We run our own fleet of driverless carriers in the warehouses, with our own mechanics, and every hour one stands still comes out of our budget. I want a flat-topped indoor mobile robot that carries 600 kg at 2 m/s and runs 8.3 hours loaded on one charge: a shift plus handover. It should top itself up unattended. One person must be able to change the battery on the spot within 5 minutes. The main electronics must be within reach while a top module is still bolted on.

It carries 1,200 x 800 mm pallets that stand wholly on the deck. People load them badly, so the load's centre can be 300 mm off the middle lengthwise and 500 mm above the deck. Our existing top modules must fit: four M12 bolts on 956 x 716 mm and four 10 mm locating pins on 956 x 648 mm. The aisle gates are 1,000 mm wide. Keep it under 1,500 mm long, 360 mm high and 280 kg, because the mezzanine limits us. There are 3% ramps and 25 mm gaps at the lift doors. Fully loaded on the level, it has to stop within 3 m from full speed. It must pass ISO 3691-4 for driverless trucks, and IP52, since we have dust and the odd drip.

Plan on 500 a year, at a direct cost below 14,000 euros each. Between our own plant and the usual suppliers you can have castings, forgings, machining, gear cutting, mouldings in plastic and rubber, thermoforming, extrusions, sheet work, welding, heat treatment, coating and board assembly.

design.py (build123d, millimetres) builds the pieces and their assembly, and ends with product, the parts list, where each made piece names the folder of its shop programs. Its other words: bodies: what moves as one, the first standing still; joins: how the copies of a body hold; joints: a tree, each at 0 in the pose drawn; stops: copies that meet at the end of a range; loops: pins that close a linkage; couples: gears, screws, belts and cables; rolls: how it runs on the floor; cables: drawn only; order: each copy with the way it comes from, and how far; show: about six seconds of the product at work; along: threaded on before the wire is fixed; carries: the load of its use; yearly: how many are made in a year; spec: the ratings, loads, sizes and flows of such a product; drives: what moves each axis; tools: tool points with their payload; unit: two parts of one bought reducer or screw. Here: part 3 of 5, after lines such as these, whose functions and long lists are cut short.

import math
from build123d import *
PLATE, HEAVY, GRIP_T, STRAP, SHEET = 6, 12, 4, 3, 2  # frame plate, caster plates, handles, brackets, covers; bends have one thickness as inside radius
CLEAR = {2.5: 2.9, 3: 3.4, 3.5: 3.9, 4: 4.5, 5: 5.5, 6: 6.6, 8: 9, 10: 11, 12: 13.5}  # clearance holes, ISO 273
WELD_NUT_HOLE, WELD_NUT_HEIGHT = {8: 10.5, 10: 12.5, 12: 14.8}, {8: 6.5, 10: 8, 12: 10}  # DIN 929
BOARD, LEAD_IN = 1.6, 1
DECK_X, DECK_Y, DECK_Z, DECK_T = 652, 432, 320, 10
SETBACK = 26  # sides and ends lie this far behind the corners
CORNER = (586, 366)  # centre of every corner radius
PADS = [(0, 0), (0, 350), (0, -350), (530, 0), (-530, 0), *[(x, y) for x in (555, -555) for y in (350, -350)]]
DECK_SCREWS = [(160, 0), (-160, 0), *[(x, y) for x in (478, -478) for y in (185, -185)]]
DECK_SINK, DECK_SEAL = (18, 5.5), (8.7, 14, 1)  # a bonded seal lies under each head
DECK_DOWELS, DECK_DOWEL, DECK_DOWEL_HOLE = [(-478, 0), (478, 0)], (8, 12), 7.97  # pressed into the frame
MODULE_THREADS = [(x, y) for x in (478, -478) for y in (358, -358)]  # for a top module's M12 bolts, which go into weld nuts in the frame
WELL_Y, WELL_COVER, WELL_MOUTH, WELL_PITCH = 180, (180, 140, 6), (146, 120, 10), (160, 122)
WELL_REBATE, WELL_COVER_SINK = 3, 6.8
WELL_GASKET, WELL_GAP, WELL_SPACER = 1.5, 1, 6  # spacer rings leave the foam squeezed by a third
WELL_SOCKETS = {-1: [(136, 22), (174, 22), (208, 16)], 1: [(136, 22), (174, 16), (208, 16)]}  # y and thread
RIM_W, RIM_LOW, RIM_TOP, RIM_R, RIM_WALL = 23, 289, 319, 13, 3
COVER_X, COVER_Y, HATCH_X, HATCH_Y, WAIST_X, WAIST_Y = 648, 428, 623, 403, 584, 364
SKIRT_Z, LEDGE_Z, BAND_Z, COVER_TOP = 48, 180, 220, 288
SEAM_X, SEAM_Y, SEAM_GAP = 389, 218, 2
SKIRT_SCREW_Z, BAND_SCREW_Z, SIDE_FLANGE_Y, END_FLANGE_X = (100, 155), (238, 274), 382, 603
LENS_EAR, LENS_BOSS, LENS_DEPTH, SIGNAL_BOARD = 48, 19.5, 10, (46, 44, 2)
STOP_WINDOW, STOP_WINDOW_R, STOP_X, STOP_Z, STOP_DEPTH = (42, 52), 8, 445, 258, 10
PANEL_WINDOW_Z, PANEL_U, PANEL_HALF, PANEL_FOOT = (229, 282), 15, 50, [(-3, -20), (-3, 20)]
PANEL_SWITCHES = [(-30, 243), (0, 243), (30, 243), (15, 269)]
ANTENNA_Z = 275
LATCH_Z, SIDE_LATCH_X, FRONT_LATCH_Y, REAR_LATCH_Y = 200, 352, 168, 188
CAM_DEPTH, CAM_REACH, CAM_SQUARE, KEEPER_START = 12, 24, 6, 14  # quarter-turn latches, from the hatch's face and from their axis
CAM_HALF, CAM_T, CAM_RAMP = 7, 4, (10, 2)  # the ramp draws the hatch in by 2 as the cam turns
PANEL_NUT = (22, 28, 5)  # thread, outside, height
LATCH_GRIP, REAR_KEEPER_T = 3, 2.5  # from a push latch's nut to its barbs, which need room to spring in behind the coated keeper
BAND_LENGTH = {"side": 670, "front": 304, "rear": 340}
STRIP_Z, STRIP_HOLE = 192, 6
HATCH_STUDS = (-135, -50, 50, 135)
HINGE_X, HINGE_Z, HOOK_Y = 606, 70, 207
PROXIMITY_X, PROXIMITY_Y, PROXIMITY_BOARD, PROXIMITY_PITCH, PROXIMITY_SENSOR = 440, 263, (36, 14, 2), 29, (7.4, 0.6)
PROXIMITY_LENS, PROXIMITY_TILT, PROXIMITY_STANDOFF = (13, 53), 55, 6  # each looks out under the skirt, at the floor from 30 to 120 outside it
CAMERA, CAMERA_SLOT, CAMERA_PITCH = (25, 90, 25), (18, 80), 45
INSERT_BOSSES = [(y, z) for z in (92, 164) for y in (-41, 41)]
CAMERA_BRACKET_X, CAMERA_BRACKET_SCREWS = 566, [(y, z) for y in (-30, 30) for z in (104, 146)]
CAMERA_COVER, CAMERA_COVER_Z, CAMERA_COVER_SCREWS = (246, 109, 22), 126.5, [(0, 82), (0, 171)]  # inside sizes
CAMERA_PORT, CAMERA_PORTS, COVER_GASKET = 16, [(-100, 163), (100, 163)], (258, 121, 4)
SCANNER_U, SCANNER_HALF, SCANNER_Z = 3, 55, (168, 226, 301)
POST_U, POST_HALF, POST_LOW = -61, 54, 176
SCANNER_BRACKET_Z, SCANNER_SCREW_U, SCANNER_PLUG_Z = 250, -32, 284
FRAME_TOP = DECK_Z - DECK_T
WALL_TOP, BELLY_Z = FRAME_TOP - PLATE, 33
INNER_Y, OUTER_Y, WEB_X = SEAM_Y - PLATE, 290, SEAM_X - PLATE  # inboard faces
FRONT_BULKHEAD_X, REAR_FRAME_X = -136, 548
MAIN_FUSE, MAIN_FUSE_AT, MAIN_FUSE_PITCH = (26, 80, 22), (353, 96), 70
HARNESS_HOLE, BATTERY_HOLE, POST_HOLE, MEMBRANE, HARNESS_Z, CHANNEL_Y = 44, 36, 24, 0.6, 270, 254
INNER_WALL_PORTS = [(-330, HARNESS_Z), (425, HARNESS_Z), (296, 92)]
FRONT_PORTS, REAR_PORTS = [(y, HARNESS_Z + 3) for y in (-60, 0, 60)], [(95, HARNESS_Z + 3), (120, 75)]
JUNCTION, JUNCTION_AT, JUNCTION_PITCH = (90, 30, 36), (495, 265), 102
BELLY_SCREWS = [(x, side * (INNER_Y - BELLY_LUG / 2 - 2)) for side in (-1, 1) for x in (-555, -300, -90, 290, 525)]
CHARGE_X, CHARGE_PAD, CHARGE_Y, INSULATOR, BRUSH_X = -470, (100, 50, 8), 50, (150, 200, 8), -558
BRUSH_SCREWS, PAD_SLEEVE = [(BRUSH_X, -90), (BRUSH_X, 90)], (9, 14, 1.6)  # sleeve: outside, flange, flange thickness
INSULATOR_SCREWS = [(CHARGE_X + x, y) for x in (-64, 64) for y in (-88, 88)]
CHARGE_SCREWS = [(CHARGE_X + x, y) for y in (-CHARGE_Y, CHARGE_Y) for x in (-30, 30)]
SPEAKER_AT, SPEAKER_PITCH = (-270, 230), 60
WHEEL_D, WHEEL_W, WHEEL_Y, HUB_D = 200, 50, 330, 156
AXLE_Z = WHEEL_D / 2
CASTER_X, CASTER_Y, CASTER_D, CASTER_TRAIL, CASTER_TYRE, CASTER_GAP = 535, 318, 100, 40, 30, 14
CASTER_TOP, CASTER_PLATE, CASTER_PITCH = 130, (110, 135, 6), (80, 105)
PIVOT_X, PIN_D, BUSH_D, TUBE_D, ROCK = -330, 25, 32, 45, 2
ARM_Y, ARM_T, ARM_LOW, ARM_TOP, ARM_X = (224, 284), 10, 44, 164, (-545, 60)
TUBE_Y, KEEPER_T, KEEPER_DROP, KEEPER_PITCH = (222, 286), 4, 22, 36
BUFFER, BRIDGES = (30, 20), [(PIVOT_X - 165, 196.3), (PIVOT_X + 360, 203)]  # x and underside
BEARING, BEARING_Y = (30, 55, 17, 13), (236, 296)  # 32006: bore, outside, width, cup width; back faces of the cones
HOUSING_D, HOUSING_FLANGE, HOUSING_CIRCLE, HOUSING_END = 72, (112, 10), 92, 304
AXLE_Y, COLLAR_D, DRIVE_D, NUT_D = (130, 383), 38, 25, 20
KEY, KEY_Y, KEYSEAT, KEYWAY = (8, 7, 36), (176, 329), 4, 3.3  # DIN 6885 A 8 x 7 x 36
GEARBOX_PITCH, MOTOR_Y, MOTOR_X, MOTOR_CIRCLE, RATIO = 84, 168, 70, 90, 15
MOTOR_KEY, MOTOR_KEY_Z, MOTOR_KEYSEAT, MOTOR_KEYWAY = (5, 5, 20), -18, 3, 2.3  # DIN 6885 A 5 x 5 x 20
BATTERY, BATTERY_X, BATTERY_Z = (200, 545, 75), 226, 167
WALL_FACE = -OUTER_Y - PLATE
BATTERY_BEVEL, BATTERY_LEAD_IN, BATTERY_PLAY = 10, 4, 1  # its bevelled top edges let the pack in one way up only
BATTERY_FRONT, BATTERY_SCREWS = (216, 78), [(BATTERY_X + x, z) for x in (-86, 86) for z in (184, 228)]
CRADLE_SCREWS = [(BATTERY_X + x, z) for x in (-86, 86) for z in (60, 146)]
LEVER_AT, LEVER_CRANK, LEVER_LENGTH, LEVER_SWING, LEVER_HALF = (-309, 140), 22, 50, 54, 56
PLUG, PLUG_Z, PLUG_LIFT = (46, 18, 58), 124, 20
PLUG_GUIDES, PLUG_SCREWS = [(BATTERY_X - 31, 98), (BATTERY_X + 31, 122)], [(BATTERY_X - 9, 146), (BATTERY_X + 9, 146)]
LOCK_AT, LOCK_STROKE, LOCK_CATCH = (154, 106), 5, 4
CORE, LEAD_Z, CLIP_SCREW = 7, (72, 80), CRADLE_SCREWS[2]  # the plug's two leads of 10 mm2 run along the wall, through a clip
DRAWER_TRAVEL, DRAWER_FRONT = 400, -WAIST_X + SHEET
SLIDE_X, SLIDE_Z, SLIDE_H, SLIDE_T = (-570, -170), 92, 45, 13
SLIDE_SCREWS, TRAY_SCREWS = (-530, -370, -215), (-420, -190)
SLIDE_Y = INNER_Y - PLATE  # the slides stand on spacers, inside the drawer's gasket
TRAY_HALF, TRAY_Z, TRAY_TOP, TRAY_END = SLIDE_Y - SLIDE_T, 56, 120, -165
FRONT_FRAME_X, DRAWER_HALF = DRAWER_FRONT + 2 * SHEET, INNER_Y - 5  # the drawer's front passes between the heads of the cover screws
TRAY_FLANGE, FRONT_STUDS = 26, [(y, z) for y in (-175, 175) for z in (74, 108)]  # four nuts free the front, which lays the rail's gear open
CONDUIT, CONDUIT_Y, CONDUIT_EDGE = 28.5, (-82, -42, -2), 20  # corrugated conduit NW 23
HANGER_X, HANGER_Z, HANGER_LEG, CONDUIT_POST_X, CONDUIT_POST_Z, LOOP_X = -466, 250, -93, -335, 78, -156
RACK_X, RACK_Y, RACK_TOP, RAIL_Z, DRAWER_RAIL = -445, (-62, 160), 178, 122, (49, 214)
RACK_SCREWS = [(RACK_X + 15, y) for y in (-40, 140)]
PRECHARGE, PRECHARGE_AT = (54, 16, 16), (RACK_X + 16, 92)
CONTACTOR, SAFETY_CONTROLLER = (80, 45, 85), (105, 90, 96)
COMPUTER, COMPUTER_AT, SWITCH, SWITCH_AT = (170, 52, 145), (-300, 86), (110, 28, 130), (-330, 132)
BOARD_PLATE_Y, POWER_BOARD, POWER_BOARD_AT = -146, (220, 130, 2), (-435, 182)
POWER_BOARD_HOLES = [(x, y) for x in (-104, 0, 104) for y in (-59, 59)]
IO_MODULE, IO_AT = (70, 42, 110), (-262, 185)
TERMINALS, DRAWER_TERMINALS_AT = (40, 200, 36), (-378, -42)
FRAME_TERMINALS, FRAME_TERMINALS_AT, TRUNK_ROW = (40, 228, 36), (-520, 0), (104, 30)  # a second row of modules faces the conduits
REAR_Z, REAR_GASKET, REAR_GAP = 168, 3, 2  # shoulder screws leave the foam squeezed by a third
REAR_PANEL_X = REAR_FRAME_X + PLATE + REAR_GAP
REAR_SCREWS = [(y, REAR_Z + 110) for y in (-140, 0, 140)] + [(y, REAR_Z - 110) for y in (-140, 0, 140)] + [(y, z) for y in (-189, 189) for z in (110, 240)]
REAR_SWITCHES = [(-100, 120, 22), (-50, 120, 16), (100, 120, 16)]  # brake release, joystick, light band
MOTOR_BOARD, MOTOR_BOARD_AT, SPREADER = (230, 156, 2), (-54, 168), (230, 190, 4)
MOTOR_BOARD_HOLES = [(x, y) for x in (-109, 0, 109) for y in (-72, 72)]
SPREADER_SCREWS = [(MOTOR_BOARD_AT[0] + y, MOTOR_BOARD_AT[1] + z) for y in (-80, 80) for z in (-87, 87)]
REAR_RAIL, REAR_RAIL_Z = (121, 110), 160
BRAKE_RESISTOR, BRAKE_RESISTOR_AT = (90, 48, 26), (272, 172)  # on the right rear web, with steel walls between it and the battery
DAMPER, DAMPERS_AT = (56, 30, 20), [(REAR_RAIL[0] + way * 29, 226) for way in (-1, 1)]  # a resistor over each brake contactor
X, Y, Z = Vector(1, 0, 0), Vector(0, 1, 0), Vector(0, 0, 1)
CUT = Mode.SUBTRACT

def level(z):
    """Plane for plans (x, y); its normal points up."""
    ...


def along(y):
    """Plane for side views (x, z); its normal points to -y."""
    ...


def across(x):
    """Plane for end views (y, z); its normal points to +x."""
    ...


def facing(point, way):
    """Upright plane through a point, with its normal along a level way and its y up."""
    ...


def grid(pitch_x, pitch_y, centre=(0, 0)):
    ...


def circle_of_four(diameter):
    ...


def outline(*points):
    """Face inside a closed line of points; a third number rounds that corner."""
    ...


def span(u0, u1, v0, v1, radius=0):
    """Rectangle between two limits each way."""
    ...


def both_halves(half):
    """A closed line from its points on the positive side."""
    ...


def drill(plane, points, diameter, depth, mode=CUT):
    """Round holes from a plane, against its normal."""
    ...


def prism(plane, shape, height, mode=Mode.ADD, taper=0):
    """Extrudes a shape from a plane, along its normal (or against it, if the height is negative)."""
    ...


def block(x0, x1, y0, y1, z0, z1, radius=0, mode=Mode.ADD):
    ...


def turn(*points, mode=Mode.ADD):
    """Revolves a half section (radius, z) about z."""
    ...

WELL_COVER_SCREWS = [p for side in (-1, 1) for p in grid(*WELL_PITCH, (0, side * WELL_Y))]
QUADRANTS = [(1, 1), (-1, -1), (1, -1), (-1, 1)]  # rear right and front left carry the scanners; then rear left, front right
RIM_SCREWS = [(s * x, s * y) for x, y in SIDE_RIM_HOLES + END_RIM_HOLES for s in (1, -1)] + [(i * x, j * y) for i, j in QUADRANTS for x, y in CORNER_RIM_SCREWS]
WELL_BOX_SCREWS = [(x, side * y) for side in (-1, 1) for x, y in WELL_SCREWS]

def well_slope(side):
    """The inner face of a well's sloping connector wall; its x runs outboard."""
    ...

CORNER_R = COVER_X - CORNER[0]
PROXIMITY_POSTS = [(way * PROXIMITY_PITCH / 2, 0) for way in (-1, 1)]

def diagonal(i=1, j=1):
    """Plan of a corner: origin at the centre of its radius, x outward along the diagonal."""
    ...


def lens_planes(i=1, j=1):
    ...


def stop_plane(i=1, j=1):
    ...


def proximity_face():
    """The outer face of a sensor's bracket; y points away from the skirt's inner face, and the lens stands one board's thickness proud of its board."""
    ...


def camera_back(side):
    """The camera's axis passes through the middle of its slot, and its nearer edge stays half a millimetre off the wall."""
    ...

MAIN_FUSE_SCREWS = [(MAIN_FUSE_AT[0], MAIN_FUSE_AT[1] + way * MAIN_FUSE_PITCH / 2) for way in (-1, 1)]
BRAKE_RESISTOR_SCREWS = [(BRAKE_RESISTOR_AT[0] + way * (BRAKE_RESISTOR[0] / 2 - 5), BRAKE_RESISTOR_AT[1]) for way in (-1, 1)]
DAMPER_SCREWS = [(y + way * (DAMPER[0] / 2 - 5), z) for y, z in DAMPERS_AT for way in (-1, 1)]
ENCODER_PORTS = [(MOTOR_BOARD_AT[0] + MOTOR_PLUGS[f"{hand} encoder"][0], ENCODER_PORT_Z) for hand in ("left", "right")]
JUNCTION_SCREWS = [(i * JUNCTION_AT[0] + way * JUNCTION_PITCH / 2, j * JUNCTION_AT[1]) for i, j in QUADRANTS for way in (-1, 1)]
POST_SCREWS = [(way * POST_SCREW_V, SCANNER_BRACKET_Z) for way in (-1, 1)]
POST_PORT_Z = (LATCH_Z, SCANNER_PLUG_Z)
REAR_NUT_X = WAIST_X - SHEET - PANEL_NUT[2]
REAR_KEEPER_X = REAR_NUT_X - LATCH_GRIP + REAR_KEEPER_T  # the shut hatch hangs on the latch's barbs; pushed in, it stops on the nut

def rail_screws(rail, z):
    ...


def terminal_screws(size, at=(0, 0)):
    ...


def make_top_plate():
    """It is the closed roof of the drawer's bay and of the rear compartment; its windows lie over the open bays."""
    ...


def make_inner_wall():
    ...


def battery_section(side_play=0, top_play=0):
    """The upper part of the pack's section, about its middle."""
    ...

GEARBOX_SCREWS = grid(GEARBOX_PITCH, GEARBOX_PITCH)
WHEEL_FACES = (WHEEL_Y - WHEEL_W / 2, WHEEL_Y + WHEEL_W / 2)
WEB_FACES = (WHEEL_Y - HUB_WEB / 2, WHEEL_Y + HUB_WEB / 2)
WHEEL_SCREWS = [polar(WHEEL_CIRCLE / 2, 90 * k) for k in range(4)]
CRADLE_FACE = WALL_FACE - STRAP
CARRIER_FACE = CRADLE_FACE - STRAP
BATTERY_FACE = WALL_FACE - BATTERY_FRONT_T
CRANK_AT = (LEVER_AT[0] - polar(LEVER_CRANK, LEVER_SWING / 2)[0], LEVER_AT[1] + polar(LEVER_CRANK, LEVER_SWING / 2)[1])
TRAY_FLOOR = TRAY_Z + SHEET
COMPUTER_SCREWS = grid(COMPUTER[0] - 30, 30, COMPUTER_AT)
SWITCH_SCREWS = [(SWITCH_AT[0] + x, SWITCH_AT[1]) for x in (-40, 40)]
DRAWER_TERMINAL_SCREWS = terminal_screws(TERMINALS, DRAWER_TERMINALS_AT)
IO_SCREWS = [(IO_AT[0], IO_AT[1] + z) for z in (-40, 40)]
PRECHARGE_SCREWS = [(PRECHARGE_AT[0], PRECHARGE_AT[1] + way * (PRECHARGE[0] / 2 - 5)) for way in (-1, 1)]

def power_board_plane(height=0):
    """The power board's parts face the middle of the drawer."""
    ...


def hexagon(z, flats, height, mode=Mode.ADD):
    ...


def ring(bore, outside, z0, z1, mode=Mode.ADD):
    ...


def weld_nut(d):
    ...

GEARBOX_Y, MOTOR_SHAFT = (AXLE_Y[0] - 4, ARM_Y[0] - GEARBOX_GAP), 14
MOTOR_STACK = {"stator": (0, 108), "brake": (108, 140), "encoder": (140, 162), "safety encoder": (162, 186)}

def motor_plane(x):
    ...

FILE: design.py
def make_motor_stator():
    with BuildPart() as stator:
        block(-40, 40, -40, 40, 0, 8, 8)
        ring(0, 76, 8, MOTOR_STACK["stator"][1])
        ring(0, 49.95, -3, 0)
        ring(0, 14.1, -3, MOTOR_STACK["stator"][1], CUT)
        ring(0, 43, 24, 92, CUT)
        drill(level(8), circle_of_four(MOTOR_CIRCLE), CLEAR[5], 8)
    return stator.part


def make_motor_rotor():
    """Shaft with its magnets and its brake disc."""
    with BuildPart() as rotor:
        ring(0, MOTOR_SHAFT, -30, MOTOR_STACK["brake"][1])
        ring(0, 8, MOTOR_STACK["brake"][1], MOTOR_STACK["safety encoder"][1] - 6)
        ring(0, 42, 30, 86)
        ring(0, 60, 113, 118)
        with BuildSketch(across(MOTOR_SHAFT / 2 - MOTOR_KEYSEAT)), Locations((0, MOTOR_KEY_Z)):
            SlotOverall(MOTOR_KEY[2], MOTOR_KEY[0], rotation=90)
        extrude(amount=MOTOR_KEY[1], mode=CUT)
    return rotor.part


def make_motor_brake():
    with BuildPart() as brake:
        ring(14.5, 76, *MOTOR_STACK["brake"])
        ring(0, 62, MOTOR_STACK["brake"][0], 118.3, CUT)
    return brake.part


def encoder(name, shut):
    low, high = MOTOR_STACK[name]
    with BuildPart() as part:
        ring(0, 56, low, high)
        ring(0, 8.1, low, high - shut, CUT)
        ring(0, 16, low, low + 2, CUT)
    return part.part


def make_motor_encoder():
    return encoder("encoder", 0)


def make_safety_encoder():
    return encoder("safety encoder", 4)


# ---------------------------------------------------------------- bought twin-wheel caster; the origin is on the floor under the swivel


def make_caster_head():
    with BuildPart() as head:
        block(-CASTER_PLATE[0] / 2, CASTER_PLATE[0] / 2, -CASTER_PLATE[1] / 2, CASTER_PLATE[1] / 2, CASTER_TOP - CASTER_PLATE[2], CASTER_TOP, 10)
        ring(0, 84, 114, CASTER_TOP - CASTER_PLATE[2])
        ring(0, 20.1, 114, 120, CUT)
        ring(0, 32.1, 120, 126, CUT)
        drill(level(CASTER_TOP), grid(*CASTER_PITCH), CLEAR[10], CASTER_PLATE[2])
    return head.part


def make_caster_fork():
    leg, axle_z = CASTER_GAP / 2 - 1, CASTER_D / 2
    with BuildPart() as fork:
        turn((0, 104), (42, 104), (42, 113.9), (10, 113.9), (10, 120.1), (16, 120.1), (16, 125), (0, 125))
        prism(along(leg), outline((-34, 104), (CASTER_TRAIL - 4, axle_z - 28, 22), (CASTER_TRAIL + 26, axle_z - 4, 16), (40, 104)), 2 * leg)
        drill(along(-CASTER_GAP / 2 - CASTER_TYRE + 4), [(CASTER_TRAIL, axle_z)], 15, CASTER_GAP + 2 * CASTER_TYRE - 8, Mode.ADD)
    return fork.part


def make_caster_wheel():
    half = CASTER_TYRE / 2
    side = [(7.55, half - 4), (16, half - 4), (18, half - 8), (34, half - 8), (37, half), (40, half)]
    with BuildPart() as wheel:
        turn(*side, *[(r, -z) for r, z in side[::-1]])
    return wheel.part


def make_caster_tyre():
    half = CASTER_TYRE / 2
    with BuildPart() as tyre:
        turn((40, -half), (CASTER_D / 2, -half, 4), (CASTER_D / 2, half, 4), (40, half))
    return tyre.part


# ---------------------------------------------------------------- bought sensors, switches and control gear


def make_scanner_body():
    with BuildPart() as body:
        prism(level(SCANNER_Z[1]), outline((-52, -SCANNER_HALF, 4), (SCANNER_U + SCANNER_HALF, -SCANNER_HALF, SCANNER_HALF), (SCANNER_U + SCANNER_HALF, SCANNER_HALF, SCANNER_HALF), (-52, SCANNER_HALF, 4)), SCANNER_Z[2] - SCANNER_Z[1])
        for way in (-1, 1):
            drill(along(way * (SCANNER_HALF - 5) - 5), [(SCANNER_SCREW_U, SCANNER_BRACKET_Z + z) for z in (-10, 10)], 5, 10)
    return body.part


def make_scanner_window():
    low, high = SCANNER_Z[:2]
    with BuildPart() as hood:
        turn((0, low), (49, low, 2), (49, LEDGE_Z + 4, 1), (47.5, LEDGE_Z + 4), (46.5, LEDGE_Z + 16, 30), (39, BAND_Z - 4), (47, BAND_Z - 4), (47, high), (0, high))
    return hood.part


def make_camera():
    width, length, depth = CAMERA
    with BuildPart() as camera:
        prism(level(0), span(-width / 2, width / 2, -length / 2, length / 2, width / 2 - 0.5), depth)
        for y, lens in ((-32, 8), (-17, 8), (11, 11), (32, 8)):
            drill(level(depth), [(0, y)], lens, 1)
        drill(level(5), [(0, -CAMERA_PITCH / 2), (0, CAMERA_PITCH / 2)], 3, 5)
    return camera.part


def panel_device(thread, behind, *front):
    """A switch or socket for a round hole; the panel's face is z = 0, and front is its half section."""
    with BuildPart() as device:
        turn((0, -behind), (thread / 2 - 1, -behind), (thread / 2 - 1, -14), (thread / 2, -13), (thread / 2, 0), *front)
    return device.part


def make_stop_switch():
    return panel_device(22, 42, (16, 0), (16, 3), (13, 5), (0, 5))


def make_stop_mushroom():
    with BuildPart() as knob:
        turn((0, 0), (10, 0), (14.5, 4), (14.5, 13, 2), (0, 13))
        with BuildSketch(), PolarLocations(21.5, 6):
            Circle(8)
        extrude(amount=13, mode=CUT)
    return knob.part


def make_stop_legend():
    with BuildPart() as legend:
        block(-18.5, 18.5, -STOP_WINDOW[1] / 2, STOP_WINDOW[1] / 2, 0, 1, STOP_WINDOW_R)
        ring(0, 22.3, 0, 1, CUT)
    return legend.part


def make_push_button():
    return panel_device(22, 30, (13, 0), (12, 2), (9, 2), (9, 1.2), (7, 1.2), (7, 2), (0, 2))


def make_key_switch():
    with BuildPart() as switch:
        add(panel_device(22, 20, (13, 0), (12, 3), (0, 3)))
        prism(level(3), Rot(0, 0, 135) * span(-7, 7, -1, 1), -2.5, CUT)
    return switch.part


def make_brake_switch():
    with BuildPart() as switch:
        add(panel_device(22, 20, (14, 0), (14, 5), (0, 5)))
        block(-3, 3, -12, 12, 5, 16, 2)
    return switch.part


def socket(thread):
    r = thread / 2
    return panel_device(thread, 20, (r + 3, 0), (r + 3, 3), (r, 3), (r, 14), (r - 1.5, 14), (r - 1.5, 8), (r - 3, 8), (r - 3, 12), (0, 12))


def make_dummy_plug():
    """The auxiliary stop's socket with its bridging plug."""
    return panel_device(16, 20, (11, 0), (11, 3), (9, 3), (9, 18), (7.5, 20), (7.5, 32), (0, 32))


def make_antenna():
    return panel_device(16, 16, (12, 0), (12, 2, 1), (8, 2), (8, 1), (6, 1), (6, 2.5, 1), (0, 2.5))


def make_latch_housing():
    """Stays in its hatch behind a nut; the stops and the sprung detent of its quarter turn lie inside."""
    with BuildPart() as housing:
        turn((5.05, 0.5 - CAM_DEPTH), (8, 0.5 - CAM_DEPTH), (8, 0), (13, 0), (13, 1.1), (5.05, 1.1))
    return housing.part


def make_latch_stud():
    """Slotted head, and a square for the cam."""
    half, end = CAM_SQUARE / 2, -CAM_DEPTH - CAM_T + 0.1
    with BuildPart() as stud:
        turn((0, -CAM_DEPTH), (5, -CAM_DEPTH), (5, 1.2), (13, 1.2), (12, 3), (0, 3))
        block(-1, 1, -9, 9, 1.6, 3, mode=CUT)
        block(-half, half, -half, half, end, -CAM_DEPTH, 1)
        drill(level(end + 9), [(0, 0)], 4, 9)
    return stud.part


def make_latch_cam():
    """It shuts clockwise, with its ramp ahead."""
    run, rise = CAM_RAMP
    with BuildPart() as cam:
        with BuildSketch(level(-CAM_DEPTH)):
            add(span(-CAM_HALF, CAM_REACH, -CAM_HALF, CAM_HALF, 5))
            RectangleRounded(CAM_SQUARE + 0.1, CAM_SQUARE + 0.1, 1, mode=CUT)
        extrude(amount=-CAM_T)
        prism(across(CAM_HALF + 2), outline((-CAM_HALF, -CAM_DEPTH - rise), (run - CAM_HALF, -CAM_DEPTH), (-CAM_HALF, -CAM_DEPTH)), CAM_REACH, CUT)
    return cam.part


def make_push_latch():
    """A nut holds it in the hatch. Two barbed fingers catch behind the keeper; the button draws them in."""
    body, root = PANEL_NUT[0] / 2, REAR_NUT_X - WAIST_X
    grip = LATCH_GRIP - root
    with BuildPart() as latch:
        turn((8, -grip - 9), (9, -grip - 9), (10.3, -grip - 1), (10.3, -grip), (9.5, -grip), (9.5, root), (body, root), (body, 0), (14, 0), (13, 3), (9, 3), (9, 2), (8, 2), (8, 3), (0, 3), (0, 0.5), (8, 0.5))
        for way in (-1, 1):
            block(-12, 12, way * 8 - 4, way * 8 + 4, -grip - 9, root, mode=CUT)
    return latch.part


def led_strip(kind):
    with BuildPart() as strip:
        block(-BAND_LENGTH[kind] / 2 + 4, BAND_LENGTH[kind] / 2 - 4, 0, 2, STRIP_Z - 5, STRIP_Z + 5)
    return strip.part


def make_speaker():
    with BuildPart() as speaker:
        block(-36, 36, -36, 36, 0, 3, 6)
        turn((0, 3), (33, 3), (33, 26), (30, 26), (10, 16), (0, 19))
        drill(level(3), grid(SPEAKER_PITCH, SPEAKER_PITCH), CLEAR[4], 3)
    return speaker.part


def make_brush():
    with BuildPart() as brush:
        block(-8, 8, -100, 100, -2, 0)
        block(-3, 3, -80, 80, -7, -2)
        drill(level(0), [(0, y) for _, y in BRUSH_SCREWS], CLEAR[4], 2)
    return brush.part


def make_battery():
    """The pack's socket opens downward. It has more play round the plug than the pack has in the frame, so the contacts carry no load."""
    half, mouth = PLUG[0] / 2, PLUG_Z + PLUG[2] - 12
    with BuildPart() as pack:
        prism(along(WALL_FACE), Pos(BATTERY_X, 0) * outline(*both_halves([(BATTERY[0] / 2, BATTERY_Z, 5), *battery_section()])), -BATTERY[1])
        chamfer(pack.edges().group_by(Axis.Y)[-1], BATTERY_LEAD_IN)
        drill(along(WALL_FACE), BATTERY_SCREWS, 5, 12)
        block(BATTERY_X - half - 4, BATTERY_X + half + 4, CARRIER_FACE - PLUG[1] - 3, WALL_FACE, mouth, mouth + 30, 2)
        block(BATTERY_X - half - 0.8, BATTERY_X + half + 0.8, CARRIER_FACE - PLUG[1] - 0.8, CARRIER_FACE + 0.8, mouth, mouth + 12.5, mode=CUT)
    return pack.part


def make_battery_plug():
    """Its tapered nose draws the pack into line."""
    section, nose = span(BATTERY_X - PLUG[0] / 2, BATTERY_X + PLUG[0] / 2, CARRIER_FACE - PLUG[1], CARRIER_FACE, 2), 3
    with BuildPart() as plug:
        prism(level(PLUG_Z), section, PLUG[2] - nose)
        prism(level(PLUG_Z + PLUG[2] - nose), section, nose, taper=30)
        drill(along(CARRIER_FACE - PLUG[1]), PLUG_SCREWS, CLEAR[3], PLUG[1])
        drill(along(CARRIER_FACE - PLUG[1]), PLUG_SCREWS, 6.5, 1)
    return plug.part


LOCK_THREAD_LENGTH, LOCK_TIP = 10, WELD_NUT_HEIGHT[10] + STRAP + LOCK_CATCH

def make_lock_body():
    """Index plunger; its spring lies inside."""
    with BuildPart() as body:
        hexagon(0, 12, 16)
        ring(0, 10, -LOCK_THREAD_LENGTH, 0)
        ring(0, 5.1, -LOCK_THREAD_LENGTH, 16, CUT)
    return body.part


def make_lock_pin():
    with BuildPart() as plunger:
        turn((0, -LOCK_TIP), (2, -LOCK_TIP), (2.5, 0.5 - LOCK_TIP), (2.5, 16), (7, 16), (7, 24), (12.5, 27), (12.5, 33, 2), (0, 34))
    return plunger.part


def slide_member(y0, y1, half, web_outboard, holes, hole_d, access, stop=None, catch=None):
    """One channel of a ball slide; y is measured inboard from the spacer."""
    web, back = 2, y0 if web_outboard else y1 - 2
    with BuildPart() as member:
        block(*SLIDE_X, y0, y1, -half, half)
        block(*SLIDE_X, y0 + web * web_outboard, y1 - web * (not web_outboard), -half + web, half - web, mode=CUT)
        for x, reach in ((SLIDE_X[0], stop), (SLIDE_X[0] + 4 + DRAWER_TRAVEL / 2, catch)):
            if reach:
                block(x, x + 4, *reach, 8, 14)
        for places, d in ((holes, hole_d), (access, 9)):
            if places:
                drill(along(back), [(x, 0) for x in places], d, web)
    return member.part


def make_slide_outer():
    return slide_member(0, SLIDE_T - 1, SLIDE_H / 2, True, SLIDE_SCREWS, CLEAR[4], (), stop=(2, 4.2))


def make_slide_middle():
    return slide_member(4.5, SLIDE_T - 1, SLIDE_H / 2 - 2.1, True, (), 0, SLIDE_SCREWS, stop=(6.5, 9), catch=(2.3, 4.5))


def make_slide_inner():
    return slide_member(7, SLIDE_T, SLIDE_H / 2 - 4.2, False, TRAY_SCREWS, 4, SLIDE_SCREWS, catch=(7, 11))


def top_hat_rail(length):
    """EN 60715, 35 x 7.5, lying along x."""
    half = [(13.5, 0), (13.5, 6.5), (17.5, 6.5), (17.5, 7.5), (12.5, 7.5), (12.5, 1)]
    with BuildPart() as rail:
        prism(across(-length / 2), outline(*half, *[(-y, z) for y, z in half[::-1]]), length)
        drill(level(1), rail_screws((0, length), 0), CLEAR[4], 1)
    return rail.part


def rail_case(depth, width, height):
    """A case that snaps onto the rail; its face looks along z."""
    half = [(17.8, 4), (16.8, 6), (16.8, 6.5), (17.5, 6.5), (17.5, 7.5)]
    block(-width / 2, width / 2, -height / 2, height / 2, 4, 4 + depth, 2)
    prism(across(-width / 2), outline(*half, *[(-y, z) for y, z in half[::-1]]), width, CUT)
    for way in (-1, 1):
        for y in (16.9, 19.9):
            block(-width / 2, width / 2, way * y - 0.6, way * y + 0.6, 7.5 if y < 17.5 else 4, 19, mode=CUT)


CONTACTOR_POLES = 42  # the width that the poles share


def make_contactor(poles):
    depth, width, height = CONTACTOR
    with BuildPart() as contactor:
        rail_case(*CONTACTOR)
        for way in (-1, 1):
            block(-width / 2, width / 2, way * height / 2 - 18, way * height / 2 + 18, depth - 16, depth + 4, mode=CUT)
            for x in [(k - (poles - 1) / 2) * CONTACTOR_POLES / poles for k in range(poles)]:
                block(x - 4.5, x + 4.5, way * height / 2 - 8, way * height / 2 + 8, 24, 42, mode=CUT)
    return contactor.part


def make_safety_controller():
    depth, width, height = SAFETY_CONTROLLER
    with BuildPart() as controller:
        rail_case(*SAFETY_CONTROLLER)
        for k in (-1, 0, 1):
            block(k * width / 4 - 0.5, k * width / 4 + 0.5, -height / 2, height / 2, depth - 20, depth + 4, mode=CUT)
        for x in (width / 8, 3 * width / 8):
            for z in (50, 74):
                block(x - 9, x + 9, height / 2 - 6, height / 2, z, z + 14, mode=CUT)
    return controller.part


def make_computer():
    length, width, height = COMPUTER
    with BuildPart() as computer:
        block(-length / 2, length / 2, -width / 2, width / 2, 0, height, 4)
        with BuildSketch(level(12)), Locations((0, -width / 2)), GridLocations(9, 1, 17, 1):
            Rectangle(6, 24)
        extrude(amount=height, mode=CUT)
        drill(level(8), [(x - COMPUTER_AT[0], y - COMPUTER_AT[1]) for x, y in COMPUTER_SCREWS], 4, 8)
    return computer.part


def make_network_switch():
    length, width, height = SWITCH
    with BuildPart() as switch:
        block(-length / 2, length / 2, -width / 2, width / 2, 0, height, 2)
        with BuildSketch(level(height)), GridLocations(18, 1, 5, 1):
            Rectangle(12, 11)
        extrude(amount=-10, mode=CUT)
        drill(level(8), [(x - SWITCH_AT[0], 0) for x, _ in SWITCH_SCREWS], 4, 8)
    return switch.part


def make_io_module():
    length, depth, height = IO_MODULE
    with BuildPart() as module:
        block(-length / 2, length / 2, -height / 2, height / 2, 0, depth, 3)
        block(-length / 2, length / 2, height / 2 - 12, height / 2, depth - 14, depth, mode=CUT)
        drill(level(8), [(0, z - IO_AT[1]) for _, z in IO_SCREWS], 4, 8)
    return module.part


def make_terminal_block(size=TERMINALS):
    depth, length, height = size
    with BuildPart() as terminals:
        block(-depth / 2, depth / 2, -length / 2, length / 2, 0, 4)
        block(-depth / 2, depth / 2, -length / 2 + 14, length / 2 - 14, 4, height)
        with BuildSketch(level(height)), GridLocations(1, 24, 1, 6):
            Rectangle(depth, 1)
        extrude(amount=-4, mode=CUT)
        drill(level(4), terminal_screws(size), CLEAR[4], 4)
    return terminals.part


def make_frame_terminal_block():
    """It hangs upside down."""
    (depth, _, height), (length, deep), middle = FRAME_TERMINALS, TRUNK_ROW, -CONDUIT_Y[1]
    with BuildPart() as terminals:
        add(make_terminal_block(FRAME_TERMINALS))
        block(-depth / 2, depth / 2, middle - length / 2, middle + length / 2, height - 4, height + deep)
    return terminals.part


def make_junction_box():
    length, width, height = JUNCTION
    with BuildPart() as box:
        block(-length / 2, length / 2, -width / 2, width / 2, 0, height, 3)
        block(-length / 2 - 12, length / 2 + 12, -8, 8, 0, 4, 4)
        drill(level(4), [(way * JUNCTION_PITCH / 2, 0) for way in (-1, 1)], CLEAR[4], 4)
    return box.part


def make_fuse_holder():
    width, length, height = MAIN_FUSE
    with BuildPart() as holder:
        block(-width / 2, width / 2, -length / 2, length / 2, 0, 4, 4)
        block(-width / 2, width / 2, 11 - length / 2, length / 2 - 11, 4, height, 3)
        drill(level(4), [(0, way * MAIN_FUSE_PITCH / 2) for way in (-1, 1)], CLEAR[4], 4)
    return holder.part


def power_resistor(length, width, height):
    """In a ribbed aluminium case with a foot at each end; it lies along y."""
    with BuildPart() as resistor:
        block(-width / 2, width / 2, -length / 2, length / 2, 0, 2, 2)
        block(-width / 2, width / 2, 11 - length / 2, length / 2 - 11, 2, height)
        with BuildSketch(level(height)), GridLocations(width / 4, 1, 3, 1):
            Rectangle(width / 8, length)
        extrude(amount=-2, mode=CUT)
        drill(level(2), [(0, way * (length / 2 - 5)) for way in (-1, 1)], CLEAR[4], 2)
    return resistor.part


def make_thermal_pad():
    """Half a millimetre thicker than its gap under the board."""
    with BuildPart() as pad:
        block(-100, 100, -12, 12, 0, 4.5)
    return pad.part


# ---------------------------------------------------------------- where each copy stands; of a pair, the left one comes first

SIDES = (-1, 1)
HOME, HALF_TURN, OVER = Location(), Rot(0, 0, 180), Rot(180, 0, 0)


def seat(point, way):
    """A place whose z points along a way: for a screw, from the work toward its head."""
    return Plane(point, z_dir=way).location


def on(base, points, z=0, turned=HOME):
    base = base.location if isinstance(base, Plane) else base
    return [base * Pos(*point, z) * turned for point in points]


def each(bases, *offsets):
    return [base * offset for base in bases for offset in offsets]


AXLES = [Plane((0, 0, AXLE_Z), x_dir=X, z_dir=Y * side).location for side in SIDES]
PIVOTS = [Plane((PIVOT_X, 0, AXLE_Z), x_dir=-Z, z_dir=Y * side).location for side in SIDES]
KEEPERS = [facing((PIVOT_X, side * (OUTER_Y + PLATE), AXLE_Z), Y * side).location for side in SIDES]
MOTORS = each(AXLES, motor_plane(MOTOR_X).location)
BEARINGS = each(AXLES, Pos(0, 0, BEARING_Y[0]), Pos(0, 0, BEARING_Y[1]) * OVER)
CASTERS = [Pos(i * CASTER_X, j * CASTER_Y) for i, j in QUADRANTS]
CASTER_WHEELS = each(CASTERS, *[seat((CASTER_TRAIL, side * (CASTER_GAP + CASTER_TYRE) / 2, CASTER_D / 2), Y) for side in SIDES])
BUFFER_SEATS = [(x, side * CHANNEL_Y, z) for side in SIDES for x, z in BRIDGES]
DIAGONALS = [diagonal(*q).location for q in QUADRANTS]
LENSES = [plane.location for q in QUADRANTS for plane in lens_planes(*q)]
STOPS = [stop_plane(*q).offset(-STOP_DEPTH).location for q in QUADRANTS]
PROXIMITY = [Plane(point, x_dir=way, z_dir=Z).location for i, j in QUADRANTS for point, way in (
    ((i * PROXIMITY_X, j * (COVER_Y - SHEET), 0), X * -j), ((i * (COVER_X - SHEET), j * PROXIMITY_Y, 0), Y * i))]
PROXIMITY_FACES = each(PROXIMITY, proximity_face().location)
SIDE_LATCHES = [Plane((i * SIDE_LATCH_X, side * WAIST_Y, LATCH_Z), x_dir=X * i, z_dir=Y * side).location for side in SIDES for i in (-1, 1)]
DRAWER_LATCHES = [Plane((-WAIST_X, side * FRONT_LATCH_Y, LATCH_Z), x_dir=Y * side, z_dir=-X).location for side in SIDES]
LATCHES = SIDE_LATCHES + DRAWER_LATCHES
REAR_LATCHES = [facing((WAIST_X, side * REAR_LATCH_Y, LATCH_Z), X).location for side in SIDES]
CAMERA_COVER_AT = facing((DRAWER_FRONT + CAMERA_COVER[2], 0, CAMERA_COVER_Z), X).location
HANGER_GLANDS, POST_GLANDS = (on(across(x), [(y, z) for y in CONDUIT_Y]) for x, z in ((HANGER_X + PLATE, HANGER_Z), (CONDUIT_POST_X + STRAP, CONDUIT_POST_Z)))
PANEL = DIAGONALS[2] * across(PANEL_U).location
FRONT, REAR, SIDE_HATCHES = Rot(0, 0, 90), Rot(0, 0, -90), [HALF_TURN, HOME]
BANDS = {"side": each(SIDE_HATCHES, Pos(0, WAIST_Y)), "front": [FRONT * Pos(0, WAIST_X)], "rear": [REAR * Pos(0, WAIST_X)]}
CAMERAS = [HALF_TURN * camera_back(side).location for side in SIDES]
SLIDES = [Pos(0, -SLIDE_Y, SLIDE_Z), Pos(0, SLIDE_Y, SLIDE_Z) * OVER]
DRAWER_RAIL_AT, REAR_RAIL_AT = facing((RACK_X, DRAWER_RAIL[0], RAIL_Z), -X).location, facing((SEAM_X, REAR_RAIL[0], REAR_RAIL_Z), X).location
SPREADER_AT, SPEAKER_SEAT = facing((SEAM_X, *MOTOR_BOARD_AT), X).location, facing((SPEAKER_AT[0], OUTER_Y + PLATE, SPEAKER_AT[1]), Y).location
REAR_FITTINGS = [facing((REAR_PANEL_X + SHEET, y, z), X).location for y, z, _ in REAR_SWITCHES]
WELL_FITTINGS = [well_slope(side).location * Pos(y, 0) for side in SIDES for y, _ in WELL_SOCKETS[side]]
ANTENNAS = [facing((-CORNER[0], CORNER[1], ANTENNA_Z), Y - X).offset(CORNER_R).location, DIAGONALS[2] * across(POST_U).location * Pos(0, POST_PORT_Z[0])]
LOCK = facing((LOCK_AT[0], CARRIER_FACE - WELD_NUT_HEIGHT[10], LOCK_AT[1]), -Y).location
INSULATOR_TOP, WELL_COVER_Z = BELLY_Z + SHEET + INSULATOR[2], DECK_Z - WELL_REBATE + WELL_GAP
BEHIND_SHEET = Pos(0, 0, -SHEET) * OVER


def cover_fixings(heights, inset, way):
    """Two on each flange of a corner cover, an inset beyond the face that the flange lies on."""
    return [seat(point, normal * way) for i, j in QUADRANTS for z in heights for point, normal in (
        ((i * (SEAM_X + inset), j * SIDE_FLANGE_Y, z), X * i), ((i * END_FLANGE_X, j * (SEAM_Y + inset), z), Y * j))]


AT = {
    # frame
    "Top plate": [HOME],
    "Deck weld nut": on(level(WALL_TOP), DECK_SCREWS, turned=OVER),
    "Module weld nut": on(level(WALL_TOP), MODULE_THREADS, turned=OVER),
    "Inner wall": [Pos(0, side * (INNER_Y + PLATE / 2)) for side in SIDES],
    "Left outer wall": [Pos(0, -OUTER_Y - PLATE / 2)],
    "Right outer wall": [Pos(0, OUTER_Y + PLATE / 2)],
    "Bogie stop": [Pos(0, side * (OUTER_Y + PLATE / 2)) for side in SIDES],
    "Front bulkhead": [Pos(FRONT_BULKHEAD_X, 0)],
    "Rear bulkhead": [Pos(WEB_X, 0)],
    "Rear frame": [Pos(REAR_FRAME_X, 0)],
    "Front frame": [Pos(FRONT_FRAME_X, 0)],
    "Conduit hanger": [Pos(HANGER_X, 0)],
    "Deck dowel": on(level(WALL_TOP), DECK_DOWELS),
    "Front web": [Pos(-WEB_X - PLATE / 2, 0) * turned for turned in SIDE_HATCHES],
    "Rear web": [Pos(WEB_X + PLATE / 2, 0) * turned for turned in SIDE_HATCHES],
    "Corner post": DIAGONALS,
    "Rear caster plate": [Pos(0, 0, CASTER_TOP + HEAVY / 2) * turned for turned in (OVER, HOME)],
    "Buffer bridge": [Pos(point) for point in BUFFER_SEATS],
    "Side keeper": each(SIDE_LATCHES, Pos(0, 0, PLATE / 2 - CAM_DEPTH) * Rot(0, 0, -90)),
    "Rear keeper": [Plane((REAR_KEEPER_X, side * REAR_LATCH_Y, LATCH_Z), x_dir=Y * side, z_dir=X).location for side in SIDES],
    "Belly lug": [Pos(x, y, BELLY_Z + SHEET) * (HOME if y > 0 else HALF_TURN) for x, y in BELLY_SCREWS],
    "Cable entry": [seat((x, side * (INNER_Y + PLATE / 2), z), Y * -side) for side in SIDES for x, z in INNER_WALL_PORTS[:2]]
    + [seat((FRONT_BULKHEAD_X + PLATE / 2, y, z), -X) for y, z in FRONT_PORTS] + [seat((WEB_X + PLATE / 2, y, z), X) for y, z in REAR_PORTS],
    "Encoder grommet": on(across(WEB_X + PLATE / 2), ENCODER_PORTS),
    "Grommet": [seat((x, side * (INNER_Y + PLATE / 2), z), Y * -side) for side in SIDES for x, z in INNER_WALL_PORTS[2:]]
    + [seat((i * (WEB_X + PLATE / 2), j * CHANNEL_Y, HARNESS_Z), X * i) for i, j in QUADRANTS] + [seat((INNER_WALL_PORTS[0][0], -OUTER_Y - PLATE / 2, HARNESS_Z), -Y)],
    "Battery grommet": [seat((x, -OUTER_Y - PLATE / 2, z), -Y) for x, z in INNER_WALL_PORTS[2:]],
    "Post grommet": each(DIAGONALS, seat((POST_U - PLATE / 2, 0, POST_PORT_Z[1]), X)),
    "Belly pan": [HOME],
    "Belly screw with thread lock": on(level(BELLY_Z), BELLY_SCREWS, turned=OVER),
    "Charge insulator": [Pos(0, 0, BELLY_Z + SHEET)],
    "Insulator screw": on(level(BELLY_Z), INSULATOR_SCREWS, turned=OVER),
    "Charging pad": [Pos(CHARGE_X, side * CHARGE_Y, BELLY_Z + SHEET) for side in SIDES],
    "Pad sleeve": on(level(INSULATOR_TOP), CHARGE_SCREWS),
    "Charging pad screw with thread lock": on(level(INSULATOR_TOP + PAD_SLEEVE[2]), CHARGE_SCREWS),
    "Pad brush": [Pos(BRUSH_X, 0, BELLY_Z)],
    "Brush nut": on(level(BELLY_Z + SHEET), BRUSH_SCREWS),
    "Brush screw": on(level(BELLY_Z - 2), BRUSH_SCREWS, turned=OVER),
    # bogies
    "Inner arm plate": [Pos(0, side * (ARM_Y[0] + ARM_T / 2)) for side in SIDES],
    "Outer arm plate": [Pos(0, side * (ARM_Y[1] - ARM_T / 2)) for side in SIDES],
    "Arm strip": [Pos(0, side * CHANNEL_Y) for side in SIDES],
    "Front caster plate": [Pos(0, 0, CASTER_TOP + HEAVY / 2) * turned for turned in (HALF_TURN, Rot(0, 180, 0))],
    "Pivot tube": PIVOTS,
    "Pivot bush": each(PIVOTS, Pos(0, 0, TUBE_Y[0]), Pos(0, 0, TUBE_Y[1]) * OVER),
    "Pivot pin": PIVOTS,
    "Pin keeper": KEEPERS,
    "Keeper screw with thread lock": each(KEEPERS, *[Pos(way * KEEPER_PITCH / 2, -KEEPER_DROP, KEEPER_T) for way in (-1, 1)]),
    "Bogie buffer": [seat(point, -Z) for point in BUFFER_SEATS],
    # drives
    "Bearing housing": AXLES,
    "Housing screw with thread lock": each(AXLES, *on(HOME, circle_of_four(HOUSING_CIRCLE), ARM_Y[1] + HOUSING_FLANGE[1])),
    "Bearing cup": BEARINGS,
    "Bearing cone": BEARINGS,
    "Shaft seal": each(AXLES, Pos(0, 0, HOUSING_END - 7)),
    "Axle": AXLES,
    "Bearing lock nut": each(AXLES, Pos(0, 0, BEARING_Y[0]) * OVER),
    "Axle key": each(AXLES, Pos(DRIVE_D / 2 - KEYSEAT, 0, KEY_Y[0]), Pos(BEARING[0] / 2 - KEYSEAT, 0, KEY_Y[1])),
    "Wheel carrier": AXLES,
    "Axle washer": each(AXLES, Pos(0, 0, WHEEL_FACES[1])),
    "Axle nut": each(AXLES, Pos(0, 0, WHEEL_FACES[1] + 3)),
    "Wheel hub": each(AXLES, Pos(0, 0, WHEEL_Y)),
    "Tread": each(AXLES, Pos(0, 0, WHEEL_Y)),
    "Wheel screw with thread lock": each(AXLES, *on(HOME, WHEEL_SCREWS, WEB_FACES[1])),
    "Gearbox case": AXLES,
    "Gearbox output": AXLES,
    "Gearbox input": MOTORS,
    "Gearbox mount": each(AXLES, *on(HOME, GEARBOX_SCREWS, ARM_Y[0], OVER)),
    "Gearbox screw with thread lock": each(AXLES, *on(HOME, GEARBOX_SCREWS, ARM_Y[0], OVER)),
    "Dust ring": each(AXLES, Pos(0, 0, ARM_Y[0]) * OVER),
    "Retaining washer": each(AXLES, Pos(0, 0, GEARBOX_Y[0] + 2) * OVER),
    "Retaining screw with thread lock": each(AXLES, Pos(0, 0, GEARBOX_Y[0] - 1) * OVER),
    "Motor key": each(MOTORS, Pos(MOTOR_SHAFT / 2 - MOTOR_KEYSEAT, 0, MOTOR_KEY_Z)),
    "Motor stator": MOTORS,
    "Motor rotor": MOTORS,
    "Motor brake": MOTORS,
    "Motor encoder": MOTORS,
    "Safety encoder": MOTORS,
    "Motor screw with thread lock": each(MOTORS, *on(HOME, circle_of_four(MOTOR_CIRCLE), 8)),
    # casters
    "Caster head": CASTERS,
    "Caster fork": CASTERS,
    "Caster wheel": CASTER_WHEELS,
    "Caster tyre": CASTER_WHEELS,
    "Caster bolt with thread lock": each(CASTERS, *on(HOME, grid(*CASTER_PITCH), CASTER_TOP - CASTER_PLATE[2], OVER)),
    # battery
    "Battery cradle": [HOME],
    "Lever lug": [Pos(BATTERY_X + way * (LEVER_HALF + 1 + PLATE / 2), 0) for way in (-1, 1)],
    "Cradle screw": on(along(CRADLE_FACE), [at for at in CRADLE_SCREWS if at != CLIP_SCREW]),
    "Lead clip": on(along(CRADLE_FACE), [CLIP_SCREW]),
    "Clip screw": on(along(CRADLE_FACE - SHEET), [CLIP_SCREW]),
    "Plug carrier": [HOME],
    "Guide screw": on(along(CRADLE_FACE), PLUG_GUIDES),
    "Battery plug": [HOME],
    "Plug screw": on(along(CARRIER_FACE - PLUG[1] + 1), PLUG_SCREWS),
    "Lock weld nut": on(along(CARRIER_FACE), [LOCK_AT]),
    "Lock pin body": [LOCK],
    "Lock pin": [LOCK],
    "Battery lever": [Pos(BATTERY_X, *LEVER_AT) * Rot(-LEVER_SWING / 2, 0, 0)],
    "Lever pin": [seat((BATTERY_X + way * (LEVER_HALF - GRIP_T), *LEVER_AT), X * way) for way in (-1, 1)],
    "Crank pin": [seat((BATTERY_X + way * (LEVER_HALF - 8), *CRANK_AT), X * way) for way in (-1, 1)],
    "Battery": [HOME],
    "Battery front": [HOME],
    "Battery handle": [HOME],
    "Battery screw": on(along(BATTERY_FACE), BATTERY_SCREWS),
    "Main fuse": on(along(WALL_FACE), [MAIN_FUSE_AT]),
    "Fuse screw": on(along(WALL_FACE - 4), MAIN_FUSE_SCREWS),
    # rear compartment
    "Heat spreader": [SPREADER_AT],
    "Spreader screw": on(across(SEAM_X + SPREADER[2]), SPREADER_SCREWS),
    "Thermal pad": [SPREADER_AT * Pos(0, 0, SPREADER[2])],
    "Board standoff": on(SPREADER_AT, MOTOR_BOARD_HOLES) + on(power_board_plane(-SHEET), POWER_BOARD_HOLES),
    "Motor board": [SPREADER_AT * Pos(0, 0, 8)],
    "Board screw": on(SPREADER_AT, MOTOR_BOARD_HOLES, 8 + BOARD) + on(power_board_plane(8 - SHEET), POWER_BOARD_HOLES, BOARD),
    "Rear rail": [REAR_RAIL_AT],
    "Brake contactor": on(REAR_RAIL_AT, [(-23, 0), (23, 0)]),
    "Damping resistor": on(across(SEAM_X), DAMPERS_AT, turned=Rot(0, 0, 90)),
    "Damping resistor screw": on(across(SEAM_X + 2), DAMPER_SCREWS),
    "Brake resistor": on(across(SEAM_X), [BRAKE_RESISTOR_AT], turned=Rot(0, 0, 90)),
    "Resistor screw": on(across(SEAM_X + 2), BRAKE_RESISTOR_SCREWS) + on(level(RACK_TOP + 2), PRECHARGE_SCREWS),
    "Rail screw": on(REAR_RAIL_AT, rail_screws((0, REAR_RAIL[1]), 0), 1) + on(DRAWER_RAIL_AT, rail_screws((0, DRAWER_RAIL[1]), 0), 1),
    "Rear gasket": [across(REAR_PANEL_X - REAR_GAP).location],
    "Rear panel": [across(REAR_PANEL_X).location],
    "Rear panel screw": on(across(REAR_PANEL_X - REAR_GAP), REAR_SCREWS),
    "Brake release switch": REAR_FITTINGS[:1],
    "Small socket": REAR_FITTINGS[1:] + [WELL_FITTINGS[2], WELL_FITTINGS[4]],
    "Large socket": [WELL_FITTINGS[k] for k in (0, 1, 3)],
    "Auxiliary stop plug": WELL_FITTINGS[5:],
    "Speaker": [SPEAKER_SEAT],
    "Speaker screw": on(SPEAKER_SEAT, grid(SPEAKER_PITCH, SPEAKER_PITCH), 3),
    # drawer
    "Front gasket": [facing((FRONT_FRAME_X, 0, 0), -X).location],
    "Slide spacer": SLIDES,
    "Slide outer": SLIDES,
    "Slide middle": SLIDES,
    "Slide inner": SLIDES,
    "Slide screw": [seat((x, side * (SLIDE_Y - 2), SLIDE_Z), Y * -side) for side in SIDES for x in SLIDE_SCREWS],
    "Drawer tray": [HOME],
    "Tray screw with thread lock": [seat((x, side * (TRAY_HALF - SHEET), SLIDE_Z), Y * -side) for side in SIDES for x in TRAY_SCREWS],
    "Drawer front": [HOME],
    "Front stud": on(across(DRAWER_FRONT), FRONT_STUDS),
    "Front nut": on(across(DRAWER_FRONT + 2 * SHEET), FRONT_STUDS),
    "Rail rack": [HOME],
    "Board plate": [HOME],
    "Conduit post": [Pos(CONDUIT_POST_X, 0)],
    "Conduit gland": HANGER_GLANDS + POST_GLANDS,
    "Gland nut": each(HANGER_GLANDS, Pos(0, 0, -PLATE) * OVER) + each(POST_GLANDS, Pos(0, 0, -STRAP) * OVER),
    "Rack screw": on(level(TRAY_Z), RACK_SCREWS, turned=OVER),
    "Precharge resistor": on(level(RACK_TOP), [PRECHARGE_AT]),
    "Terminal nut": on(level(TRAY_Z), DRAWER_TERMINAL_SCREWS, turned=OVER),
    "Rail nut": on(across(RACK_X + SHEET), rail_screws(DRAWER_RAIL, RAIL_Z)) + on(level(TRAY_FLOOR + SHEET), RACK_SCREWS) + on(level(RACK_TOP - SHEET), PRECHARGE_SCREWS, turned=OVER),
    "Drawer rail": [DRAWER_RAIL_AT],
    "Torque-off contactor": on(DRAWER_RAIL_AT, [(-69, 0), (-23, 0)]),
    "Safety controller": on(DRAWER_RAIL_AT, [(45.5, 0)]),
    "Computer": [Pos(*COMPUTER_AT, TRAY_FLOOR)],
    "Network switch": [Pos(*SWITCH_AT, TRAY_FLOOR)],
    "IO module": [facing((IO_AT[0], BOARD_PLATE_Y, IO_AT[1]), Y).location],
    "Unit screw": on(level(TRAY_Z), COMPUTER_SCREWS + SWITCH_SCREWS, turned=OVER) + on(along(BOARD_PLATE_Y - SHEET), IO_SCREWS),
    "Power board": [power_board_plane(8 - SHEET).location],
    "Terminal block": [Pos(*DRAWER_TERMINALS_AT, TRAY_FLOOR)],
    "Frame terminal block": [Pos(*FRAME_TERMINALS_AT, WALL_TOP) * OVER],
    "Terminal screw": on(level(TRAY_FLOOR + 4), DRAWER_TERMINAL_SCREWS) + on(level(WALL_TOP - 4), terminal_screws(FRAME_TERMINALS, FRAME_TERMINALS_AT), turned=OVER),
    "Junction box": [Pos(i * JUNCTION_AT[0], j * JUNCTION_AT[1], WALL_TOP) * OVER for i, j in QUADRANTS],
    "Junction screw": on(level(WALL_TOP - 4), JUNCTION_SCREWS, turned=OVER),
    "Front hatch": [FRONT],
    "Hatch stud": on(across(-WAIST_X), [(y, LATCH_Z + 6) for y in HATCH_STUDS]),
    "Hatch nut": on(across(DRAWER_FRONT + SHEET), [(y, LATCH_Z + 6) for y in HATCH_STUDS]),
    "Camera insert": [HALF_TURN],
    "Insert screw": on(across(DRAWER_FRONT + SHEET), INSERT_BOSSES),
    "Camera bracket": [HALF_TURN],
    "Bracket standoff": on(across(DRAWER_FRONT), CAMERA_BRACKET_SCREWS),
    "Depth camera": CAMERAS,
    "Camera screw": each(CAMERAS, *on(HOME, [(0, -CAMERA_PITCH / 2), (0, CAMERA_PITCH / 2)], -SHEET, OVER)) + on(across(-CAMERA_BRACKET_X + SHEET), CAMERA_BRACKET_SCREWS),
    "Camera gasket": [facing((DRAWER_FRONT + SHEET, 0, CAMERA_COVER_Z), X).location],
    "Cover standoff": on(across(DRAWER_FRONT), CAMERA_COVER_SCREWS),
    "Camera cover": [CAMERA_COVER_AT],
    "Camera cover end": [CAMERA_COVER_AT * Pos(way * (CAMERA_COVER[0] + SHEET) / 2, 0) for way in (-1, 1)],
    "Camera grommet": on(across(DRAWER_FRONT + CAMERA_COVER[2] + SHEET / 2), CAMERA_PORTS),
    "Camera cover screw": on(across(DRAWER_FRONT + CAMERA_COVER[2] + SHEET), CAMERA_COVER_SCREWS),
    # corners
    "Scanner bracket": each(DIAGONALS[:2], Pos(0, 0, SCANNER_BRACKET_Z) * OVER, Pos(0, 0, SCANNER_BRACKET_Z)),
    "Scanner body": DIAGONALS[:2],
    "Scanner window": each(DIAGONALS[:2], Pos(SCANNER_U, 0)),
    "Post screw": each(DIAGONALS[:2], *on(across(POST_U + STRAP), POST_SCREWS)),
    "Scanner screw": each(DIAGONALS[:2], *[seat((SCANNER_SCREW_U, way * (SCANNER_HALF + STRAP), SCANNER_BRACKET_Z + z), Y * way) for way in (-1, 1) for z in (-10, 10)]),
    "Scanner skirt": [HOME, HALF_TURN],
    "Plain skirt": [HOME, HALF_TURN],
    "Scanner lid": [HOME, HALF_TURN],
    "Plain lid": [HOME, HALF_TURN],
    "Scanner band": [HOME, HALF_TURN],
    "Panel band": [HOME],
    "Antenna band": [HALF_TURN],
    "Scanner band floor": [HOME, HALF_TURN],
    "Plain band floor": [HOME, HALF_TURN],
    "Skirt nut": cover_fixings(SKIRT_SCREW_Z, SHEET, 1),
    "Band nut": cover_fixings(BAND_SCREW_Z, SHEET, 1),
    "Cover screw": cover_fixings(SKIRT_SCREW_Z + BAND_SCREW_Z, -PLATE, -1),
    "Proximity bracket": PROXIMITY,
    "Proximity standoff": each(PROXIMITY_FACES, *on(HOME, PROXIMITY_POSTS, turned=OVER)),
    "Proximity board": each(PROXIMITY_FACES, Pos(0, 0, -PROXIMITY_STANDOFF - BOARD)),
    "Proximity screw": each(PROXIMITY_FACES, *on(HOME, PROXIMITY_POSTS, -PROXIMITY_STANDOFF - BOARD, OVER)),
    "Signal lens": LENSES,
    "Signal board": each(LENSES, Pos(0, 0, -LENS_DEPTH - BOARD) * HALF_TURN),
    "Signal board screw": each(LENSES, *on(HOME, [(-LENS_BOSS, 0), (LENS_BOSS, 0)], -LENS_DEPTH - BOARD, OVER)),
    "Stop bracket": [stop_plane(*q).location for q in QUADRANTS],
    "Stop legend": STOPS,
    "Emergency stop switch": each(STOPS, Pos(0, 0, 1)),
    "Emergency stop button": each(STOPS, Pos(0, 0, 6)),
    "Control panel": DIAGONALS[2:3],
    "Panel foot nut": on(DIAGONALS[2], PANEL_FOOT, BAND_Z + 2 * SHEET),
    "Panel foot screw": on(DIAGONALS[2], PANEL_FOOT, BAND_Z, OVER),
    "Push button": on(PANEL, PANEL_SWITCHES[:3]),
    "Key switch": on(PANEL, PANEL_SWITCHES[3:]),
    "Antenna": ANTENNAS,
    "Large panel nut": each(STOPS + on(PANEL, PANEL_SWITCHES) + REAR_FITTINGS[:1] + [WELL_FITTINGS[k] for k in (0, 1, 3)], BEHIND_SHEET),

    "Small panel nut": each(REAR_FITTINGS[1:] + [WELL_FITTINGS[k] for k in (2, 4, 5)], BEHIND_SHEET) + [ANTENNAS[0] * Pos(0, 0, -SHEET - 1.02) * OVER, ANTENNAS[1] * Pos(0, 0, -PLATE) * OVER],
    # hatches
    "Side hatch": SIDE_HATCHES,
    "Latch housing": LATCHES,
    "Latch stud": LATCHES,
    "Latch nut": each(SIDE_LATCHES, BEHIND_SHEET) + each(DRAWER_LATCHES, Pos(0, 0, -SHEET) * BEHIND_SHEET),
    "Latch cam": LATCHES,
    "Cam screw with thread lock": each(LATCHES, Pos(0, 0, -CAM_DEPTH - CAM_T) * OVER),
    "Rear hatch": [REAR],
    "Hatch hook": [Pos(0, side * HOOK_Y) for side in SIDES],
    "Hinge pin": [seat((HINGE_X, side * INNER_Y, HINGE_Z), Y * -side) for side in SIDES],
    "Rear latch": REAR_LATCHES,
    "Rear latch nut": each(REAR_LATCHES, BEHIND_SHEET),
    "Side LED strip": BANDS["side"],
    "Front LED strip": BANDS["front"],
    "Rear LED strip": BANDS["rear"],
    "Side diffuser": BANDS["side"],
    "Front diffuser": BANDS["front"],
    "Rear diffuser": BANDS["rear"],
    # deck
    "Deck": [HOME],
    "Deck seal": on(level(DECK_Z - DECK_SINK[1]), DECK_SCREWS),
    "Deck screw with thread lock": on(level(DECK_Z - DECK_SINK[1] + DECK_SEAL[2]), DECK_SCREWS),
    "Side rim": each([HOME, HALF_TURN], Pos(0, DECK_Y - SETBACK)),
    "End rim": each([REAR, FRONT], Pos(0, DECK_X - SETBACK)),
    "Rim corner": [HOME, HALF_TURN],
    "Mirrored rim corner": [HOME, HALF_TURN],
    "Rim screw": on(level(FRAME_TOP - RIM_WALL), RIM_SCREWS, turned=OVER),
    "Left well box": [HOME],
    "Right well box": [HOME],
    "Well box screw": on(level(FRAME_TOP - SHEET), WELL_BOX_SCREWS, turned=OVER),
    "Well gasket": [Pos(0, side * WELL_Y, WELL_COVER_Z - WELL_GASKET) for side in SIDES],
    "Well spacer": on(level(WELL_COVER_Z - WELL_GAP), WELL_COVER_SCREWS),
    "Well cover": [Pos(0, side * WELL_Y, WELL_COVER_Z) for side in SIDES],
    "Well cover screw": on(level(WELL_COVER_Z + STRAP), WELL_COVER_SCREWS),
    "Deck pad": on(level(DECK_Z), PADS),
}


def copies(name, piece):
    return [place * piece for place in AT[name]]


if __name__ == "__main__":
    assembly = Compound(children=[
        *copies("Top plate", make_top_plate()),  # Top plate
        *copies("Deck weld nut", weld_nut(8)),  # Deck weld nut
        *copies("Module weld nut", weld_nut(12)),  # Module weld nut
        *copies("Inner wall", make_inner_wall()),  # Inner wall
